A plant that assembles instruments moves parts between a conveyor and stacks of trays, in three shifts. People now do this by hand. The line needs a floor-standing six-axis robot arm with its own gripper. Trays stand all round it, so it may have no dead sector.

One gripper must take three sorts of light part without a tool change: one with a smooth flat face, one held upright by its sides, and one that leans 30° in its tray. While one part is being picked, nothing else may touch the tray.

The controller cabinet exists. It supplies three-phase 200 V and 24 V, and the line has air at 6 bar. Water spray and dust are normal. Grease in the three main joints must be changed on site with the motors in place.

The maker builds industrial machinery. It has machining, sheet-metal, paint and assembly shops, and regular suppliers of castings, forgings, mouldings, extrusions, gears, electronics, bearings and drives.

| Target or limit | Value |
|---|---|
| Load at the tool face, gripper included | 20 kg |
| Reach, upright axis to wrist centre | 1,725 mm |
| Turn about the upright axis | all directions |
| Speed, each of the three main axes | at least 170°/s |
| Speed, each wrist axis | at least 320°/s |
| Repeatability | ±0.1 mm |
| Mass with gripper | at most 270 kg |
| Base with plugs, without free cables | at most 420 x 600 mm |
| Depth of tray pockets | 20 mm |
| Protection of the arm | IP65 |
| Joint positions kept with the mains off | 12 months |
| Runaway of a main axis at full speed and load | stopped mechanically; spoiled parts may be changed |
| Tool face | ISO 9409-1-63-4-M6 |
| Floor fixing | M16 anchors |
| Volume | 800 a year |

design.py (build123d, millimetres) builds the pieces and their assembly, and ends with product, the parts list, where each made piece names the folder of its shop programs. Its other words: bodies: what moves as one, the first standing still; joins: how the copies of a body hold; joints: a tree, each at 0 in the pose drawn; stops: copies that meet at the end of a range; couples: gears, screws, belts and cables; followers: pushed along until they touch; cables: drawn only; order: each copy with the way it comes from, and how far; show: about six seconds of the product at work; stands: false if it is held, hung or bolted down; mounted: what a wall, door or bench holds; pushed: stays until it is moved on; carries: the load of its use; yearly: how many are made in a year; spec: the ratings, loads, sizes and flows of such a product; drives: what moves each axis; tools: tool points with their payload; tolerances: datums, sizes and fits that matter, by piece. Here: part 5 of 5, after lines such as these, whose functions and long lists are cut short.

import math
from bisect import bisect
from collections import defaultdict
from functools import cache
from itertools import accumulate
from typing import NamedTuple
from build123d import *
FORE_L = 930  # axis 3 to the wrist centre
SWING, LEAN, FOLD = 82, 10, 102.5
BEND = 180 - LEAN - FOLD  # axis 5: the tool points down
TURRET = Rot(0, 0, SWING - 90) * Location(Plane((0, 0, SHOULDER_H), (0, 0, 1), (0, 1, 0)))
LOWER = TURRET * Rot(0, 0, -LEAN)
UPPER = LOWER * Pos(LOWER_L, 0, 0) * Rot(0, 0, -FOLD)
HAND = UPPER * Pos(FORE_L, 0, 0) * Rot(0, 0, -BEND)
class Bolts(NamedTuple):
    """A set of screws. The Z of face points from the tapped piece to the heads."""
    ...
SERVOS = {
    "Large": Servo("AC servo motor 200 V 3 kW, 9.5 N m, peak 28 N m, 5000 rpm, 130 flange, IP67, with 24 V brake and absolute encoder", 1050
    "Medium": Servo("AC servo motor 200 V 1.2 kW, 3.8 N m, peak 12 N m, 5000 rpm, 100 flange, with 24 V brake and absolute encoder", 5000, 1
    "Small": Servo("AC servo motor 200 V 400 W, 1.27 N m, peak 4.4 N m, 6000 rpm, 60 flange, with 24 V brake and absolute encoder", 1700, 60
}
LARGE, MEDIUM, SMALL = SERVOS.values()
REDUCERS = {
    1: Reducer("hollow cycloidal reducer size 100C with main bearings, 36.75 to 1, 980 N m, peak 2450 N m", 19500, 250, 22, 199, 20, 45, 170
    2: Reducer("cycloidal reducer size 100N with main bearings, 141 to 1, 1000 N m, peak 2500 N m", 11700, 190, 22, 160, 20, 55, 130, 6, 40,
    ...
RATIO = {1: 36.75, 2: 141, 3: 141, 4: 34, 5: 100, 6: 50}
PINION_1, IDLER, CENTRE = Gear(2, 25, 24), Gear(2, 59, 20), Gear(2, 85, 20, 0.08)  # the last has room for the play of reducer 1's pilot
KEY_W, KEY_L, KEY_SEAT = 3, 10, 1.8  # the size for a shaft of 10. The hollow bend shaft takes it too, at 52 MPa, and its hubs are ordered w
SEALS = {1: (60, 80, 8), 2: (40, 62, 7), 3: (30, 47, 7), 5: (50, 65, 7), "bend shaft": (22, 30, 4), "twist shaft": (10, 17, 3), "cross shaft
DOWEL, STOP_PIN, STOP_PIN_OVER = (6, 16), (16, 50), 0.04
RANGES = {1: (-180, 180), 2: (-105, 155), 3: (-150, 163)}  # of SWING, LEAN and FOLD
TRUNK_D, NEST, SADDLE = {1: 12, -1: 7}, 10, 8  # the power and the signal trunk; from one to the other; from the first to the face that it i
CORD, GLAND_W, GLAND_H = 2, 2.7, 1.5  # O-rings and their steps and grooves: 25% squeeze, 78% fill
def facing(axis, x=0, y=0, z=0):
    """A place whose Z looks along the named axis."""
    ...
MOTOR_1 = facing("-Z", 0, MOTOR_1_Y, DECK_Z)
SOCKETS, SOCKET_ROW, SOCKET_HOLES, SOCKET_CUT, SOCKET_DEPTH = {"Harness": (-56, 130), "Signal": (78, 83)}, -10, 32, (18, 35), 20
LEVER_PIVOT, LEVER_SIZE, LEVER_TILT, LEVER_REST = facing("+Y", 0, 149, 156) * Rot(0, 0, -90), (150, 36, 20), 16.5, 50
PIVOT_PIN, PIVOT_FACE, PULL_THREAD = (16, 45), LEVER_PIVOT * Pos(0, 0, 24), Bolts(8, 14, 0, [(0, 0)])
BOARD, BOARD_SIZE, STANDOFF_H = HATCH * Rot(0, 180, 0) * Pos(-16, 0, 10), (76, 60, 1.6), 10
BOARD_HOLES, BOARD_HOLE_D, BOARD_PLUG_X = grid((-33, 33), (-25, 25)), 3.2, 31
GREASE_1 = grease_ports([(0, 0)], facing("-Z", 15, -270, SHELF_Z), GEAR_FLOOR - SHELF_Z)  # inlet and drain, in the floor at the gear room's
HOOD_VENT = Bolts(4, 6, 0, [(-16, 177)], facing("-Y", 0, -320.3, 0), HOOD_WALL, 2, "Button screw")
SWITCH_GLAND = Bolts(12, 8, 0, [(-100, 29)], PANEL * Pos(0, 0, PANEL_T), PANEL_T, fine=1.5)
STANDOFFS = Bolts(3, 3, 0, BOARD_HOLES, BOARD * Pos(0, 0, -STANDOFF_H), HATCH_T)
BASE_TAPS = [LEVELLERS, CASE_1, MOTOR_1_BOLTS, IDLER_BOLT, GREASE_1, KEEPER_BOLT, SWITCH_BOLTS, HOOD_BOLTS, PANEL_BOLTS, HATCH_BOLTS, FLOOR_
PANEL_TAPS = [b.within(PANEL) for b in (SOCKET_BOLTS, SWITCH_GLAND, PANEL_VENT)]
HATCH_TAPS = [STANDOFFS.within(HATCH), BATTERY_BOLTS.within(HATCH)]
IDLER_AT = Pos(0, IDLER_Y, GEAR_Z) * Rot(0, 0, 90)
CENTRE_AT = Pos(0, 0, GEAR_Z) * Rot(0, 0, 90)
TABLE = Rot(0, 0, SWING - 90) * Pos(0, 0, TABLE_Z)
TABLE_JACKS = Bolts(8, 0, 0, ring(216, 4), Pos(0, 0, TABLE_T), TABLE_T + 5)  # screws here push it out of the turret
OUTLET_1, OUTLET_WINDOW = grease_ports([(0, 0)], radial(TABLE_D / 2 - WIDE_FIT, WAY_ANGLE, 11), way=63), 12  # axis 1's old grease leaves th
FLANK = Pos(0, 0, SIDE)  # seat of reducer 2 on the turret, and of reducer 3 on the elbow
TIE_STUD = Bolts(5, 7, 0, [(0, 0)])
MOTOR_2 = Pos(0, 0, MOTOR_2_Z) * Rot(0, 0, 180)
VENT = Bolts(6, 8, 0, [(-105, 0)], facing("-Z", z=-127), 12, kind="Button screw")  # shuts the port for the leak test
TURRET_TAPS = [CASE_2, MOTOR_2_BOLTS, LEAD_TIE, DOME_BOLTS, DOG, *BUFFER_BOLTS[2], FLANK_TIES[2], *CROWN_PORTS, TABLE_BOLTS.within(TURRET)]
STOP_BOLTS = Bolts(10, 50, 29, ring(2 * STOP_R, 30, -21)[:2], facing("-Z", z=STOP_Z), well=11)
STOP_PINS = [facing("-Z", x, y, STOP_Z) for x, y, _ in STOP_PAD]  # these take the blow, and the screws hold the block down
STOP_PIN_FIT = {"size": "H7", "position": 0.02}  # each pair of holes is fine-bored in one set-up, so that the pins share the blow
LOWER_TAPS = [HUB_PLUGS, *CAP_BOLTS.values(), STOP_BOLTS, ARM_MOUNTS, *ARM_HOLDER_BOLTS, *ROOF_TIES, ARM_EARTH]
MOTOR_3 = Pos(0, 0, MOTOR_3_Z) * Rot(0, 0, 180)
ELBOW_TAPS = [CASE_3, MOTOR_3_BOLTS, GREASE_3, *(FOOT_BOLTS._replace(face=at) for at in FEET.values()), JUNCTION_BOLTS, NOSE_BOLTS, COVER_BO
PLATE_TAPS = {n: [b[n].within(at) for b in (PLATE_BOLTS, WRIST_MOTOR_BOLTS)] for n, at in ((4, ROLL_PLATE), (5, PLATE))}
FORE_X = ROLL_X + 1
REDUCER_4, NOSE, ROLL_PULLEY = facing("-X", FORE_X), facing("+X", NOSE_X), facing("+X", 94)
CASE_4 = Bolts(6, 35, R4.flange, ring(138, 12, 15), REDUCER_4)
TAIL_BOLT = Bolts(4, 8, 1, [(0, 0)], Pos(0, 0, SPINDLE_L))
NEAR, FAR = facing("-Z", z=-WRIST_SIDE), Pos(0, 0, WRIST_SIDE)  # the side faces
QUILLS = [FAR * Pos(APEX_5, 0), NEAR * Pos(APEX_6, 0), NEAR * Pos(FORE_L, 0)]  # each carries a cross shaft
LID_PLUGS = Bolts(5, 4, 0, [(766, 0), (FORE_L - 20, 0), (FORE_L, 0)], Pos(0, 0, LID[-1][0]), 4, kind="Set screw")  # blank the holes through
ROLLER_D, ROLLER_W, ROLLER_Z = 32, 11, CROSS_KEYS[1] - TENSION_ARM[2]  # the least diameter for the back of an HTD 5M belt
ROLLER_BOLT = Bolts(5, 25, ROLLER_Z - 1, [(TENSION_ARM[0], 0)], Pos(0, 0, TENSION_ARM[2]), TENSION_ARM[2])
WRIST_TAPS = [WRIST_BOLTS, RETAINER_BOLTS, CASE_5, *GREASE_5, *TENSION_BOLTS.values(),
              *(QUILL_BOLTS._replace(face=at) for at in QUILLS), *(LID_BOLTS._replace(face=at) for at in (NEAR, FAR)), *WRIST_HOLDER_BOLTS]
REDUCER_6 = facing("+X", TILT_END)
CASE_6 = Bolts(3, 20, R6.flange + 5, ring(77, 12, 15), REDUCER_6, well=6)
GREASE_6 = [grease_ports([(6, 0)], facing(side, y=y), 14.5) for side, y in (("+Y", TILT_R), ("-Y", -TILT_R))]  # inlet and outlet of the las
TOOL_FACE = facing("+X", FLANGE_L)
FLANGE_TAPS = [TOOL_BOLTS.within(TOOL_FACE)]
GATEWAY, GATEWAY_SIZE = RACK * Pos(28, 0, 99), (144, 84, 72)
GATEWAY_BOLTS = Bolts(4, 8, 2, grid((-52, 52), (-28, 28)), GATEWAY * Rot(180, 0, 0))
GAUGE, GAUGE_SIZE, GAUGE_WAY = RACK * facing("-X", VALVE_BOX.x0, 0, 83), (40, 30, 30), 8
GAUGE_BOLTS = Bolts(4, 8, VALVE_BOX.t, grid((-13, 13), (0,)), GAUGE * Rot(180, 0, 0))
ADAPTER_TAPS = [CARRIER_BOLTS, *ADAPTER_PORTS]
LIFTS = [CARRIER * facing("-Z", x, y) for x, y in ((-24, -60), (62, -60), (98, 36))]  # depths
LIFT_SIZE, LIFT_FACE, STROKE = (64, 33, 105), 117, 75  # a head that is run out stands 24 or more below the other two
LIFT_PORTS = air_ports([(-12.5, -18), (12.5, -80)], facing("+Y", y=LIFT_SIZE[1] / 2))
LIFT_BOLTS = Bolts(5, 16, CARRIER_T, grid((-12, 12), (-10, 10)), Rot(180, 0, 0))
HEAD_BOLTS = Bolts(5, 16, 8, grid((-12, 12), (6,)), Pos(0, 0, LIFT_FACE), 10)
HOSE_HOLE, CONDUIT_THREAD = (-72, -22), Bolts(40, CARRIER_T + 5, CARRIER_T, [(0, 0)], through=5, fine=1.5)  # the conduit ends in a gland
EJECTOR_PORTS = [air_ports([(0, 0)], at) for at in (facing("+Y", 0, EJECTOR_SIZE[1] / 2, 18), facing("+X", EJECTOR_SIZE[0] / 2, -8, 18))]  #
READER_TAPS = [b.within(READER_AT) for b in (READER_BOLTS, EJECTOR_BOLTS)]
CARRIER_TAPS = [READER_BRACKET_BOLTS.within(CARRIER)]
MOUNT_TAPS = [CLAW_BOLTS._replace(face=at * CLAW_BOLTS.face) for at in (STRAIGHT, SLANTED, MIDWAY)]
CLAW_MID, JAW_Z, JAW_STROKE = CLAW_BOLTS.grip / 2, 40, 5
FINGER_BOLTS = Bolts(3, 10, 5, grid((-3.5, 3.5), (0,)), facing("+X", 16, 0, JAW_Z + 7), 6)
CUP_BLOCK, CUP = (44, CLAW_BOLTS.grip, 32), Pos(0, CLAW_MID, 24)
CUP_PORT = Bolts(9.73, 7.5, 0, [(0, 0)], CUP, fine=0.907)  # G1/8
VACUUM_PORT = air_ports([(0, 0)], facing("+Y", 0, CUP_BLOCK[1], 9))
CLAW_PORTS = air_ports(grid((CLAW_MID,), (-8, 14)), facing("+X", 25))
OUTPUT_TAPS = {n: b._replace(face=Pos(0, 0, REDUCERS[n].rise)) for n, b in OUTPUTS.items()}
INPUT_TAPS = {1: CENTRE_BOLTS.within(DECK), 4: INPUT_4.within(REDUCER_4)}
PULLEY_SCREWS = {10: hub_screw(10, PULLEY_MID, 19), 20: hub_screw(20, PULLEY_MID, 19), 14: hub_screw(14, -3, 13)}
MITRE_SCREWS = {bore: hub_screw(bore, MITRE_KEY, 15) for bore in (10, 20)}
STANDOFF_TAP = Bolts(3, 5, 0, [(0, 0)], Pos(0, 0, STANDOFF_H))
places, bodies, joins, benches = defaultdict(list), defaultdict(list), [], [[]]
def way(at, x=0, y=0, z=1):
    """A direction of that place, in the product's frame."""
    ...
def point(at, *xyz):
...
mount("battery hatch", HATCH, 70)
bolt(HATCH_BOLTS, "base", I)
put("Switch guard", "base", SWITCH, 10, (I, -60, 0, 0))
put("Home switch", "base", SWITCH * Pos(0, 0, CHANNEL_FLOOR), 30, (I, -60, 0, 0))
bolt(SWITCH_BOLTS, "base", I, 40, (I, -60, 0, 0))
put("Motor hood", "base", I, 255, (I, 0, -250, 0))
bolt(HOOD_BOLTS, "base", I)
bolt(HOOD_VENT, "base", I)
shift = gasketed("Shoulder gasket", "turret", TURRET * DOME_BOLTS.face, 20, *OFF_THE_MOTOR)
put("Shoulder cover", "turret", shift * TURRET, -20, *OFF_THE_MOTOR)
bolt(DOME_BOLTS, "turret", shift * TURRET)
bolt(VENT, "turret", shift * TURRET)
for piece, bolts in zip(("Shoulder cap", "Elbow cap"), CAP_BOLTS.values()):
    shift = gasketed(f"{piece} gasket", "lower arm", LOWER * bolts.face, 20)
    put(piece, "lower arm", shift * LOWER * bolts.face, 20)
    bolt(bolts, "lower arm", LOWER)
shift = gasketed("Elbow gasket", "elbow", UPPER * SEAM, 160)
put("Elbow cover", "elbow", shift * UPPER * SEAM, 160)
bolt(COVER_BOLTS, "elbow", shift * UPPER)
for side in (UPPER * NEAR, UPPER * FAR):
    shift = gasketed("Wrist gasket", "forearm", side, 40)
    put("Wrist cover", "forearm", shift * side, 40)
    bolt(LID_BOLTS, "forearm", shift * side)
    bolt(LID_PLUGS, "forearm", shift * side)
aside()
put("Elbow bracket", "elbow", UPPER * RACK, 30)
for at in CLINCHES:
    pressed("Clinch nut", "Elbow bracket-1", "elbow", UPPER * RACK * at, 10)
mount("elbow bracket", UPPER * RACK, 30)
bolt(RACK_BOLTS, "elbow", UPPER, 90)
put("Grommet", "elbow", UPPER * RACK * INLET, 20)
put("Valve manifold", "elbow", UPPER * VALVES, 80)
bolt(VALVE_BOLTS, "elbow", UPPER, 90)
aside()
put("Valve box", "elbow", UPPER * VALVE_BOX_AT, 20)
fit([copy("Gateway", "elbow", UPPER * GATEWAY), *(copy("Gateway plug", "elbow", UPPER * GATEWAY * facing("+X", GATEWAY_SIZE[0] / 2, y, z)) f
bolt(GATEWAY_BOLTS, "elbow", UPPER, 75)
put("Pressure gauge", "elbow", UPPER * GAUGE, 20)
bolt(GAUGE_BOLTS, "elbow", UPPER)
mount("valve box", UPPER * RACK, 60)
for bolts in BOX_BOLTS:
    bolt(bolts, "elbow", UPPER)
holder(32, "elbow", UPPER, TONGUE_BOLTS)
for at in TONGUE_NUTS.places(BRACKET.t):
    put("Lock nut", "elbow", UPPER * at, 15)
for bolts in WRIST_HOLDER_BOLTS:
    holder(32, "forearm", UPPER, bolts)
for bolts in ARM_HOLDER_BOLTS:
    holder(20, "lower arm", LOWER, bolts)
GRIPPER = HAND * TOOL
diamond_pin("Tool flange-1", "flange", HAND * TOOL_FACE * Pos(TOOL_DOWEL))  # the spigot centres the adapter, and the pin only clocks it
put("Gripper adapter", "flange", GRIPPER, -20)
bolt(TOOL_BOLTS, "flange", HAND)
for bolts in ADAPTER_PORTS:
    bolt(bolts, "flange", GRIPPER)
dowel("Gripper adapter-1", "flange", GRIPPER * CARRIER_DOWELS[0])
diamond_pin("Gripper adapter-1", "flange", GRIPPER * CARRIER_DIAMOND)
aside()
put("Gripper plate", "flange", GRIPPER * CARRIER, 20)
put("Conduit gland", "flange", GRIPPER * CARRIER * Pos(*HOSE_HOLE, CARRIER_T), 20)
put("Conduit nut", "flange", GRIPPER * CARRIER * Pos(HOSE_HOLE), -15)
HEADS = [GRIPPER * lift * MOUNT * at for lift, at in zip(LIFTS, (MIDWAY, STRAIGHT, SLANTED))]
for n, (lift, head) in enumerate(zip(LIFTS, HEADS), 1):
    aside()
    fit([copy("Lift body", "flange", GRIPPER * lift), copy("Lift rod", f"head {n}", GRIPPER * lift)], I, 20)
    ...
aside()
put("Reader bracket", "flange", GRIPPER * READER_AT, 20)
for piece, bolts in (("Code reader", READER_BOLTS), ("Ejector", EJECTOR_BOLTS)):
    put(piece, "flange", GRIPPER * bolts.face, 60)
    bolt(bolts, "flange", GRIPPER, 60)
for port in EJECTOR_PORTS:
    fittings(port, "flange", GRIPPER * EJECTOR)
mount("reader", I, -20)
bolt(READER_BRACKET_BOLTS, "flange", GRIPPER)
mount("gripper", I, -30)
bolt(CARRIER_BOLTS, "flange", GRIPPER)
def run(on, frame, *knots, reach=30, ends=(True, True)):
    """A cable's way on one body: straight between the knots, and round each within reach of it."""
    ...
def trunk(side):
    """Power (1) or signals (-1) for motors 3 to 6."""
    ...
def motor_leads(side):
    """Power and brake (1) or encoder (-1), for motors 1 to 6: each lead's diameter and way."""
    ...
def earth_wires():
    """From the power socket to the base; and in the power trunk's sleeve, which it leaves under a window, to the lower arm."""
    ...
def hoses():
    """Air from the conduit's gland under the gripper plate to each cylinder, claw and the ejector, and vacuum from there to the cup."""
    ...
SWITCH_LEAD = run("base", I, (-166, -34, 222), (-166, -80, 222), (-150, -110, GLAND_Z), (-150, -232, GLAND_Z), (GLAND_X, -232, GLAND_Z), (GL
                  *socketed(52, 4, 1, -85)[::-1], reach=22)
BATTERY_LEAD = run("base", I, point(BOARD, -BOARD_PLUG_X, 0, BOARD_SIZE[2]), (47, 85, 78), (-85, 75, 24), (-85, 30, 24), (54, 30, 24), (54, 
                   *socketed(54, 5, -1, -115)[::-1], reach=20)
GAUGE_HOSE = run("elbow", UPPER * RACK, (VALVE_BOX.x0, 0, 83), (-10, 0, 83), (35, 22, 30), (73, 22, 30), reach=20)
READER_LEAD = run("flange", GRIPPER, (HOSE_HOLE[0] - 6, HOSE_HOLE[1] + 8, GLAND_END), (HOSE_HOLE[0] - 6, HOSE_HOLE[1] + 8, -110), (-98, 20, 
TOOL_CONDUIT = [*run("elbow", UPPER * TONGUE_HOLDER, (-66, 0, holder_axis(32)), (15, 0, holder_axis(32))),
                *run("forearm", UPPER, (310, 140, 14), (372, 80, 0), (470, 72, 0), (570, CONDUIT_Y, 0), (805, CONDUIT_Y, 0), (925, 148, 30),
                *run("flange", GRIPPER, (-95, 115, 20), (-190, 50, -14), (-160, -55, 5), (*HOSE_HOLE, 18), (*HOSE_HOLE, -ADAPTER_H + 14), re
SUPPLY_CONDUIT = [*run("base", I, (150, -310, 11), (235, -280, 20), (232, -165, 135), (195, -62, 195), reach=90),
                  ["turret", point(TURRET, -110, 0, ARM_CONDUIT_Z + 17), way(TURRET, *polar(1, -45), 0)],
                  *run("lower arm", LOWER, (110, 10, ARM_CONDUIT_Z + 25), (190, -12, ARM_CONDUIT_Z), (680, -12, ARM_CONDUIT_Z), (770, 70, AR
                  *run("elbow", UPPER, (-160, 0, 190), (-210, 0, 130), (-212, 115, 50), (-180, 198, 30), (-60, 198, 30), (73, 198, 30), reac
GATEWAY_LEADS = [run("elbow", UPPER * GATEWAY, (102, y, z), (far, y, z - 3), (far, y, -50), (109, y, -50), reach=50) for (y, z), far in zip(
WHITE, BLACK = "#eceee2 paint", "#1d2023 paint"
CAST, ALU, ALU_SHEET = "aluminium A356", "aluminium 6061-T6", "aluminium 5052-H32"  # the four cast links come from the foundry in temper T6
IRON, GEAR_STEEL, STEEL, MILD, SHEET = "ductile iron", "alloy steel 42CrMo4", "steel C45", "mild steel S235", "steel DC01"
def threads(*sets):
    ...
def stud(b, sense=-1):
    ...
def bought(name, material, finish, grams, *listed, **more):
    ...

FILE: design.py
def hinge(name, on, moves, at, sense=1, limits=None):
    return {"name": name, "type": "hinge", "on": on, "moves": moves, "at": point(at, 0, 0, 0), "axis": way(at, z=sense), **({"range": list(limits)} if limits else {})}


def spin(name, on, at):
    return hinge(name, on, name, at)


def slide(name, on, at, heading, stroke):
    return {"name": name, "type": "slide", "on": on, "moves": name, "at": point(at, 0, 0, 0), "axis": way(at, *heading), "range": [0, stroke]}


def geared(follows, drive, ratio, *between):
    return {"follows": follows, "drive": drive, "ratio": ratio, "between": list(between)}


def reduced(follows, axis, turning="output"):
    return {**geared(follows, f"axis {axis}", -RATIO[axis], f"Reducer {axis} input-1", f"Reducer {axis} {turning}-1"), "unit": True}


def belted(follows, drive, name, *between):
    return {"follows": follows, "drive": drive, "between": list(between), "belt": name}


MADE = {
    "Base": (IRON, WHITE, BASE_TAPS), "Motor hood": (CAST, WHITE, [HOOD_VENT]), "Connector plate": (MILD, BLACK, PANEL_TAPS), "Battery hatch": (SHEET, WHITE, HATCH_TAPS),
    "Floor cover": (SHEET, WHITE, []), "Battery board": ("FR4", "green plastic", []), "Swing pinion": (GEAR_STEEL, "steel", []), "Idler gear": (GEAR_STEEL, "steel", []),
    "Idler spacer": (STEEL, "steel", []), "Idler pin": (STEEL, "steel", []), "Centre gear": (GEAR_STEEL, "steel", []), "Turntable": (STEEL, "blackened steel", [TABLE_JACKS, OUTLET_1]),
    "Guard tube": (STEEL, "steel", []), "Turret": (IRON, WHITE, TURRET_TAPS), "Shoulder cover": (CAST, WHITE, [VENT]), "Lower arm": (CAST, WHITE, LOWER_TAPS),
    "Stop block": (ALU, WHITE, []), "Shoulder cap": (ALU_SHEET, WHITE, []), "Elbow cap": (ALU_SHEET, WHITE, []), "Elbow housing": (CAST, WHITE, ELBOW_TAPS),
    "Elbow cover": (CAST, WHITE, []), "Motor plate": (ALU, "aluminium", PLATE_TAPS[5]), "Roll motor plate": (ALU, "aluminium", PLATE_TAPS[4]), "Plate foot": (ALU, "aluminium", []),
    "Switch guard": (ALU, WHITE, []), "Stop lever": ("structural steel S355", "zinc steel", []), "Shoulder ring": (STEEL, "blackened steel", []), "Elbow ring": (STEEL, "blackened steel", []),
    "Nose ring": (ALU, WHITE, []), "Forearm": (CAST, WHITE, [CASE_4]), "Bearing disc": (ALU, "aluminium", []),
    "Bend shaft": (GEAR_STEEL, "steel", []), "Twist shaft": ("hardened shaft steel", "steel", [TAIL_BOLT]), "Wrist housing": (CAST, WHITE, WRIST_TAPS),
    "Wrist cover": (CAST, WHITE, [LID_PLUGS]), "Bearing quill": (ALU, "aluminium", []), "Cross shaft": (STEEL, "steel", []), "Tension arm": (ALU, "aluminium", [ROLLER_BOLT]),
    "Tilt body": (ALU, WHITE, [CASE_6, *GREASE_6]), "Wrist collar": (ALU, WHITE, []), "Tool flange": (STEEL, "blackened steel", FLANGE_TAPS),
    "Elbow bracket": ("structural steel S355", BLACK, []), "Valve box": (SHEET, BLACK, []), "Gripper adapter": (ALU, "dark grey anodised aluminium", ADAPTER_TAPS), "Gripper plate": (ALU, "aluminium", CARRIER_TAPS),
    "Reader bracket": (ALU_SHEET, "aluminium", READER_TAPS), "Head mount": (ALU, "aluminium", MOUNT_TAPS), "Cup block": (ALU, "aluminium", [CUP_PORT, VACUUM_PORT]),
    "Finger": (STEEL, "blackened steel", []), "Tilt ring": (STEEL, "blackened steel", []), "Bearing retainer": (SHEET, "blackened steel", []),
    **{name: ("aluminium 6063-T6", "black anodised aluminium", []) for name in ("Stop buffer", "Elbow buffer")},
    **{f"{cover} gasket": ("rubber NBR", "black rubber", []) for cover in ("Connector", "Hatch", "Floor", "Shoulder", "Shoulder cap", "Elbow cap", "Elbow", "Wrist")},
}
# Every screw that has no lock nut or spring washer goes in with medium thread locker, which also seals the threads that run through a wall.
STANDARD = {"Screw": "ISO4762", "Button screw": "ISO7380", "Set screw": "ISO4026"}
CONNECTORS = {
    "Harness": "heavy-duty connector size 24B, bulkhead socket with hooded plug and gland; modules for 6 poles of 70 A, 4 of 40 A and 16 of 16 A, 400 V, and earth",
    "Signal": "heavy-duty connector size 10B, bulkhead socket with hooded plug and gland; insert of 42 poles, 10 A",
}
GATE = "5G gateway and I/O node 24 V 10 W, with three M12 plugs"
LIFT = f"guided air cylinder 16 x {STROKE}, 6 bar, 120 N"
ROLLER = f"smooth belt tension roller {ROLLER_D} x {ROLLER_W} on a sealed ball race, for an M5 screw"
SUCKER = "bellows suction cup 40 mm, 1.5 folds, silicone, G1/8 male, 42 N"
CLAW = "double air cylinder 16 x 5 with parallel jaws, 6 bar, 45 N"
PIECES = {
    **{name: {"folder": name.lower().replace(" ", "_"), "material": material, "finish": finish, **({"threads": threads(*taps)} if taps else {})} for name, (material, finish, taps) in MADE.items()},
    **{name: {"bought": f"{STANDARD[kind]} {size}"} for name in places for kind, _, size in [name.rpartition(" ")] if kind in STANDARD},
    **{f"{size} motor {part}": bought(s.name, "steel", finish, share * s.grams, *threads(Bolts(s.tip, 2.5 * s.tip, 0, [(0, 0)] * (part == "rotor"), Pos(0, 0, s.reach))))
       for size, s in SERVOS.items() for part, finish, share in (("stator", BLACK, 0.57), ("rotor", "steel", 0.2), ("brake", "dark grey paint", 0.19), ("encoder", "black plastic", 0.04))},
    **{f"Reducer {n} {part}": bought(r.name, "alloy steel", WHITE if (n, part) == (6, "case") else finish, share * r.grams, *threads(*[taps[n]] if n in taps else []))
       for n, r in REDUCERS.items()
       for part, finish, share, taps in (("case", "grey steel", 0.38, {}), ("output", "bright steel", 0.54, OUTPUT_TAPS), ("input", "bright steel", 0.08, INPUT_TAPS))},
    **{f"Bearing {size} {part} ring": {"bought": f"BEARING {size}"} for size in ("6900", "6804") for part in ("inner", "outer")},
    **{f"Bearing 6810 {part} ring": bought("thin section bearing 50 x 65 x 7, radial, sealed, 6.1 kN", "bearing steel", "ground steel", grams) for part, grams in (("inner", 21), ("outer", 31))},
    **{f"Bearing F6900 {part} ring": bought("flanged ball bearing F6900 2RS, 10 x 22 x 6, flange 25 x 1.5", "bearing steel", "ground steel", grams) for part, grams in (("inner", 4), ("outer", 7))},
    **{f"Shaft seal {d}": bought(f"rotary shaft seal {d} x {od} x {w}, type A, fkm", "rubber FKM", "black rubber", (od * od - d * d) * w / 700) for d, od, w in SEALS.values()},
    **{name: {"bought": f"ORING {name[7:]}x{CORD}"} for name in places if name.startswith("O ring ")},
    **{name: bought(f"V-ring face seal type L for a seat of {name[7:]}, nitrile", "rubber NBR", "black rubber", 30) for name in places if name.startswith("V ring ")},
    **{f"{kind} {bore}": bought(f"timing pulley HTD 5M, 24 teeth, {rim}, bore {bore} with keyway {SMALL.key if bore == SMALL.shaft else KEY_W} wide", "aluminium", "aluminium", 35, *threads(PULLEY_SCREWS[bore]))
       for kind, rim, bores in (("Pulley", "flanged", (10, 14)), ("Plain pulley", "without flanges", (10, 20))) for bore in bores},
    **{f"{kind} {bore}": bought(f"spiral mitre gear module 1.5, 30 teeth, {hand} hand, hardened and ground, for 25 m/s, bore {bore} with keyway {KEY_W} wide", "steel", "steel", 100, *threads(MITRE_SCREWS[bore]))
       for kind, bore, hand in (("Mitre gear", 10, "right"), ("Left mitre gear", 10, "left"), ("Mitre gear", 20, "left"))},
    **{f"{kind} {part}": bought(name, material, finish, share * SOCKETS[kind][1])
       for kind, name in CONNECTORS.items() for part, material, finish, share in (("socket", "aluminium", BLACK, 2.5), ("plug", "aluminium", "#33363b paint", 3.2), ("gland", "brass", "nickel", 0.7))},
    **{name: bought(f"timing belt round-tooth 5 mm, 9 wide, endless, {name[5:]} long", "rubber", "black rubber", int(name[5:]) / 32, flexible=True) for name in places if name.startswith("Belt ")},
    **{f"Conduit holder {d}": bought(f"hinged conduit holder {d}", "PA6", "black plastic", d * 0.6) for d in (20, 32)},
    "Needle bearing": bought("drawn cup needle bearing HK1014 2RS, 10 x 14 x 14, sealed on both sides, greased for life, 13000 rpm", "bearing steel", "steel", 4.6),
    "Key": bought("parallel key DIN6885 A 3 x 3 x 10, steel C45", "steel C45", "steel", 0.7),
    "Nut": {"bought": "ISO4032 M5"},
    "Dowel": {"bought": "ISO2338 6x16"},
    "Diamond pin": bought("hardened diamond locating pin, shank 6 m6 x 8, head 5.97 x 8", "hardened steel", "ground steel", 3),
    "Stop pin": bought("hardened oversize dowel pin 16 s6 x 50", "hardened steel", "ground steel", 78),
    "Lever pin": bought("hardened pull dowel pin ISO 8735, 16 m6 x 45, with an M8 thread in its end", "hardened steel", "ground steel", 64, *threads(PULL_THREAD)),
    "Keeper washer": bought("large washer ISO 7093, 5.3 x 15 x 1.2", "steel", "zinc steel", 1.5),
    "Roll pulley": bought("timing pulley HTD 5M, 60 teeth, hobbed, without flanges, bored and drilled for the reducer's input", "aluminium", "aluminium", 150),
    "Crown plug": bought("sealing plug for a bore of 20, 8 long", "rubber EPDM", "#eceee2 plastic", 1.5),
    "Tail cap": bought("sealing end cap 22 x 7, nitrile", "rubber NBR", "black rubber", 3),
    "Pressure gauge": bought("square pressure gauge 0 to 10 bar for a panel, with a rear port for a 4 mm tube", "PBT", "black plastic", 45, *threads(GAUGE_BOLTS.within(GAUGE))),
    "Lock nut": {"bought": "ISO7040 M5"},
    "Clinch nut": {"bought": "CLINCH M4"},
    "Wave washer": {"bought": "DIN137 M4"},
    "End washer": bought("shaft end washer 8.4 x 32 x 3", "steel", "steel", 18),
    "Tail washer": bought("large washer ISO 7093, 4.3 x 12 x 1", "steel", "zinc steel", 0.8),
    "Shim": bought("shim ring 10 x 14 x 0.5", "steel", "steel", 0.3),
    "Spacer ring": bought("ground spacer ring 20 x 22 x 4", "steel", "steel", 2),
    "Tail spacer": bought("ground spacer ring 10 x 14 x 4", "steel", "steel", 2.4),
    "Circlip": bought("bore circlip DIN 472 32 x 1.2, groove 33.7 x 1.3", "spring steel", "blackened steel", 2.3, flexible=True),
    "Grease plug M8x8": bought("taper screw plug DIN906 M8x1, steel, hexagon socket 4", MILD, "zinc steel", 2.5, {**stud(GREASE_1), "taper": "1:16"}),
    "Lead grommet": bought("split rubber cable grommet for a hole of 26, three ways", "rubber NBR", "black rubber", 7),
    "Harness bush": bought("rubber cable guide bush for a bore of 52, open 44", "rubber NBR", "black rubber", 22),
    "Cable gland": bought("cable gland M12x1.5 for a cable of 3 to 6.5, polyamide, IP68", "PA6", "black plastic", 4, stud(SWITCH_GLAND)),
    "Earth terminal": bought("crimp ring terminal M4 for an earth wire of 2.5 mm2", "copper", "tin", 0.7),
    "Roller hub": bought(ROLLER, "steel", "steel", 8),
    "Roller rim": bought(ROLLER, "steel", "steel", 55),
    "Conduit gland": bought("straight conduit gland M40x1.5 for corrugated conduit 32, polyamide", "PA6", "black plastic", 16, stud(CONDUIT_THREAD)),
    "Conduit nut": bought("slotted ring nut M40x1.5, polyamide", "PA6", "black plastic", 3, *threads(CONDUIT_THREAD)),
    "Home switch": bought("inductive zone switch 24 V, two channels, IP67", "PBT", "black plastic", 140),
    "Battery": bought("lithium encoder battery 3.6 V 5.2 Ah, primary, with fuse, holder and lead", "plastic", "blue plastic", 50),
    "Standoff": bought("male-female hexagon standoff M3 x 10 + 3, 5.5 across flats, brass", "brass", "brass", 2, stud(STANDOFFS), *threads(STANDOFF_TAP)),
    "Harness clamp": bought("cable tie mount with an M5 stud, and its padded tie", "PA6", "black plastic", 2, stud(TIE_STUD)),
    "Junction block": bought("harness connector block with keyed plugs for 2 trunks, 4 motors and 4 encoders, 400 V 25 A", "PA6", "grey plastic", 70),
    "Grommet": bought("rubber grommet 21 x 26", "rubber", "black rubber", 5),
    "Valve manifold": bought("manifold of six 5/2 solenoid valves 24 V 1 W", "aluminium", "aluminium", 480),
    "Gateway": bought(GATE, "aluminium", "#7a1a26 paint", 620, *threads(GATEWAY_BOLTS.within(GATEWAY))),
    "Gateway plug": bought(GATE, "brass", "nickel", 15),
    "Lift body": bought(LIFT, "aluminium", "aluminium", 380, *threads(LIFT_BOLTS, LIFT_PORTS)),
    "Lift rod": bought(LIFT, "steel", "bright steel", 210, *threads(HEAD_BOLTS)),
    "Claw body": bought(CLAW, "aluminium", "aluminium", 170, *threads(CLAW_PORTS)),
    "Claw jaw": bought(CLAW, "steel", "steel", 20, *threads(FINGER_BOLTS)),
    "Cup spigot": bought(SUCKER, "brass", "nickel", 12.3, stud(CUP_PORT, 1)),
    "Suction cup": bought(SUCKER, "silicone", "black rubber", 6.6),
    "Hose fitting": bought("push-in pneumatic fitting M5, 4 mm tube, straight, 10 bar", "brass", "nickel", 4, stud(VACUUM_PORT)),
    "Code reader": bought("code reader 24 V 3 W", "aluminium", "black plastic", 110),
    "Ejector": bought("vacuum ejector 6 bar", "PBT", "white plastic", 60, *threads(*EJECTOR_PORTS)),
}
AXIS_4, AXIS_6 = UPPER * facing("+X", FORE_X), HAND * TOOL_FACE

product = {
    "name": "Six-axis handling robot, 20 kg at 1,725 mm",
    "yearly": 800,
    "pieces": PIECES,
    "bodies": dict(bodies),
    "joins": joins,
    # The ranges are the controller's. Axes 1, 2 and 3 have their mechanical stops just beyond both ends.
    # This hose pack has no spare loop. While it is on, the controller's software limits hold axis 4 to 50 degrees either way, in jogging too, and axis 6 to part of its range.
    "joints": [
        hinge("axis 1", "base", "turret", TABLE, 1, [a - SWING for a in RANGES[1]]),
        hinge("axis 2", "turret", "lower arm", LOWER * FLANK, -1, [a - LEAN for a in RANGES[2]]),
        hinge("axis 3", "lower arm", "elbow", UPPER * FLANK, 1, [FOLD - a for a in RANGES[3][::-1]]),
        hinge("axis 4", "elbow", "forearm", AXIS_4, 1, (-270, 270)),
        hinge("axis 5", "forearm", "wrist", HAND, 1, (BEND - 145, BEND + 145)),
        hinge("axis 6", "wrist", "flange", AXIS_6, 1, (-360, 360)),
        hinge("stop lever", "base", "stop lever", LEVER_PIVOT, 1, (0, 2 * LEVER_TILT)),
        spin("centre gear", "base", CENTRE_AT), spin("idler", "base", IDLER_AT), spin("rotor 1", "base", MOTOR_1),
        spin("rotor 2", "turret", TURRET * MOTOR_2), spin("rotor 3", "elbow", UPPER * MOTOR_3), spin("roll pulley", "elbow", UPPER * ROLL_PULLEY),
        *(spin(f"rotor {n}", "elbow", at) for n, at in ROTORS.items()),
        spin("bend shaft", "forearm", TUBE), spin("twist shaft", "forearm", SPINDLE), spin("bend input", "forearm", UPPER * FAR * Pos(FORE_L, 0)),
        spin("cross shaft 5", "forearm", UPPER * QUILLS[0]), spin("cross shaft 6", "forearm", UPPER * QUILLS[1]), *(spin(f"roller {n}", "forearm", at) for n, at in ROLLER_AXES.items()),
        spin("centre shaft", "wrist", UPPER * QUILLS[2]),  # its bearings stand in the forearm's quill, on axis 5; its turn is counted from the wrist
        spin("twist input", "wrist", HAND * REDUCER_6),
        *(slide(f"head {n}", "flange", GRIPPER * at, (0, 0, 1), STROKE) for n, at in enumerate(LIFTS, 1)),
        *(slide(f"jaw {n}{side}", f"head {n}", HEADS[n - 1] * Pos(0, CLAW_MID, JAW_Z), (x, 0, 0), JAW_STROKE) for n in (2, 3) for side, x in (("a", -1), ("b", 1))),
    ],
    "stops": [{"joint": "stop lever", "at": at, "between": ["Stop lever-1", pin]} for at, pin in ((0, "Stop pin-2"), (2 * LEVER_TILT, "Stop pin-1"))],
    "followers": [{"joint": "stop lever", "between": ["Stop lever-1", "Turret-1"], "pushed": True}],

    # Each train follows its own axis here. Motors 5 and 6 also make one turn for each turn of axis 4, and motor 6 one for each of axis 5
    "couples": [
        reduced("centre gear", 1),
        geared("idler", "centre gear", -CENTRE.teeth / IDLER.teeth, "Idler gear-1", "Centre gear-1"),
        geared("rotor 1", "idler", IDLER.teeth / PINION_1.teeth, "Swing pinion-1", "Idler gear-1"),
        reduced("rotor 2", 2), reduced("rotor 3", 3), reduced("roll pulley", 4, "case"),
        belted("rotor 4", "roll pulley", ELBOW_BELTS[4], MOTOR_PULLEYS[4], SHAFT_PULLEYS[4]),
        reduced("bend input", 5),
        belted("cross shaft 5", "bend input", WRIST_BELTS[5], CROSS[5][1], BEND_PULLEY),
        geared("bend shaft", "cross shaft 5", 1, SHAFT_MITRES[5], CROSS[5][0]),
        belted("rotor 5", "bend shaft", ELBOW_BELTS[5], MOTOR_PULLEYS[5], SHAFT_PULLEYS[5]),
        reduced("twist input", 6),
        geared("centre shaft", "twist input", -1, CENTRE_MITRE, HAND_MITRE),
        belted("cross shaft 6", "centre shaft", WRIST_BELTS[6], CROSS[6][1], CENTRE_PULLEY),
        geared("twist shaft", "cross shaft 6", -1, SHAFT_MITRES[6], CROSS[6][0]),
        belted("rotor 6", "twist shaft", ELBOW_BELTS[6], MOTOR_PULLEYS[6], SHAFT_PULLEYS[6]),
        *({**belted(f"roller {n}", f"cross shaft {n}", WRIST_BELTS[n], f"Roller rim-{n - 4}", CROSS[n][1]), "crossed": True} for n in (5, 6)),
    ],
    # Motor torque x ratio x efficiency (0.8 cycloidal, 0.7 strain wave), or the rating of the reducer or belt where that is less.
    # Stretched level with 20 kg on the flange, gripper included, axes 2, 3 and 5 hold 960, 345 and 39 N m.
    # The controller then speeds axis 2 up at 8.5 rad/s2, which tilts the bearing of reducer 4 with 710 of its 1,160 N m, and with 830 if axis 1 speeds up as fast.
    "drives": [
        {"joint": "axis 1", "by": MOTORS[1], "rated": 950, "peak": 2450, "speed": 190, "brake": True},
        {"joint": "axis 2", "by": MOTORS[2], "rated": 1000, "peak": 2500, "speed": 205, "brake": True},
        {"joint": "axis 3", "by": MOTORS[3], "rated": 412, "peak": 1029, "speed": 210, "brake": True},
        {"joint": "axis 4", "by": MOTORS[4], "rated": 86, "peak": 235, "speed": 400, "brake": True},
        {"joint": "axis 5", "by": MOTORS[5], "rated": 52, "peak": 107, "speed": 360, "brake": True, "with": "axis 4"},
        {"joint": "axis 6", "by": MOTORS[6], "rated": 33, "peak": 73, "speed": 610, "brake": True, "with": "axis 5"},  # and with axis 4
        *({"joint": f"head {n}", "by": [f"Lift body-{n}", f"Lift rod-{n}"], "rated": 90, "peak": 120, "speed": 300} for n in (1, 2, 3)),
        *({"joint": f"jaw {n}{side}", "by": [f"Claw body-{n - 1}", f"Claw jaw-{2 * n - 3 + k}"], "rated": 34, "peak": 45, "speed": 50} for n in (2, 3) for k, side in enumerate("ab")),
    ],
    "tools": [{"on": "Tool flange-1", "at": point(AXIS_6, 0, 0, 0), "payload_kg": 20}],
    "carries": [{"on": ["Tool flange-1"], "newtons": 200}],
    # All rails come from the controller cabinet, which fuses each of them, and whose two-channel stop circuit cuts the amplifiers and the brake supply.
    # Left socket: three phases of 200 V from six amplifiers (peak 55 A for motors 1 and 2 on the 70 A poles, 22 A for 3, 11 A for 4 to 6), earth, and 24 V 3.5 A for the six brakes.
    # Right socket: 5 V 1 A and a serial pair for each of the six encoders, and 24 V 20 mA for the zone switch.
    # 3.6 V 0.3 mA: battery to battery board, and from its six diodes to the right socket's encoder lines.
    # Motors 1 and 2 have a power and brake lead (orange) and an encoder lead (green) from the sockets; 3 to 6 have theirs from the junction block, which two trunks feed.
    # Their power leads are 4 x 2.5 mm2 and a brake pair, for 18 A rated. The power trunk is 3 x 1.5, 9 x 0.75, earth 2.5 and 8 x 0.25 mm2, which fill 41% of its sleeve.
    # All that moves is loose, fine-stranded ETFE wire in greased sleeves: the thickest core bends on 15 diameters and twists by 330 of the 360 degrees a metre that it may.
    # Earth: from the left socket to a screw on the base, in each power lead to its motor's frame, and from the power trunk to a screw in the lower arm. No 200 V goes beyond the elbow.
    # 24 V 2 A and air at 6 bar reach valves and gateway through the supply conduit, and go on to cylinders, claws, ejector and code reader through the tool conduit.
    # The supply conduit runs on to the cabinet, and the cores and hoses inside the conduits are not drawn
    "cables": [
        *({"d": d, "finish": finish, "through": through} for side, finish in ((1, "orange rubber"), (-1, "green rubber")) for d, through in [(TRUNK_D[side], trunk(side)), *motor_leads(side)]),
        *({"d": 1.5, "finish": finish, "through": run("base", BOARD, (58, y, 7), (58, y, 28), (BOARD_PLUG_X, y, 28), (BOARD_PLUG_X, y, BOARD_SIZE[2]), reach=13)} for y, finish in ((0, "red rubber"), (-2.5, "black rubber"))),
        {"d": 5, "finish": "green rubber", "through": BATTERY_LEAD},
        {"d": 4, "finish": "black rubber", "through": SWITCH_LEAD},
        *({"d": 3.5, "finish": "green-yellow rubber", "through": through} for through in earth_wires()),
        {"d": 32, "finish": "black rubber", "through": TOOL_CONDUIT},
        {"d": 20, "finish": "black rubber", "through": SUPPLY_CONDUIT},
        *({"d": 7, "finish": "black rubber", "through": through} for through in GATEWAY_LEADS),
        *({"d": 4, "finish": "grey rubber", "through": through} for through in (*hoses(), GAUGE_HOSE)),
        {"d": 4, "finish": "black rubber", "through": READER_LEAD},
    ],
    "tolerances": {
        "Lower arm": {"features": [{"at": point(at, 0, 0, -STOP_PIN[1] / 4), **STOP_PIN_FIT} for at in STOP_PINS]},
        "Stop block": {"features": [{"at": point(STOP_BOLTS.face.inverse() * at, 0, 0, STOP_PIN[1] / 4), **STOP_PIN_FIT} for at in STOP_PINS]},
    },
    "order": benches[0],
    "show": [
        {"move": {"axis 2": 9, "axis 3": -1, "axis 5": 10, "head 2": STROKE}, "seconds": 1},
        {"move": {"jaw 2a": JAW_STROKE, "jaw 2b": JAW_STROKE}, "seconds": 0.3},
        {"move": {"axis 2": -12, "axis 3": 5, "axis 5": -17, "head 2": 0}, "seconds": 0.9},
        {"move": {"axis 1": -85, "axis 4": 50, "axis 5": 25, "axis 6": 70}, "seconds": 1.2},
        {"move": {"axis 1": -165, "axis 2": 28, "axis 3": 8, "axis 4": 0, "axis 5": 20, "axis 6": -30, "head 2": STROKE}, "seconds": 1.4},
        {"move": {"jaw 2a": 0, "jaw 2b": 0}, "seconds": 0.3},
        {"move": {"axis 1": 0, "axis 2": 0, "axis 3": 0, "axis 5": 0, "axis 6": 0, "head 2": 0}, "seconds": 1.7},
    ],
    "stands": False,
    "mounted": ["Base-1"],
    # 230 kg for the arm, and an estimate of 9 kg for gripper and hose pack
    "spec": {"grams": 239000, "volts": 200, "ip": 65, "mates": [["Tool flange-1", "PCD 63"]],
             "flows": [{"of": "air", "bar": 0.6, "in": point(HEADS[0] * CUP, 0, 0, 8), "out": point(HEADS[0] * VACUUM_PORT.face, 0, 0, 10), "bore": 2.5}]},  # 0.6 bar of vacuum
}
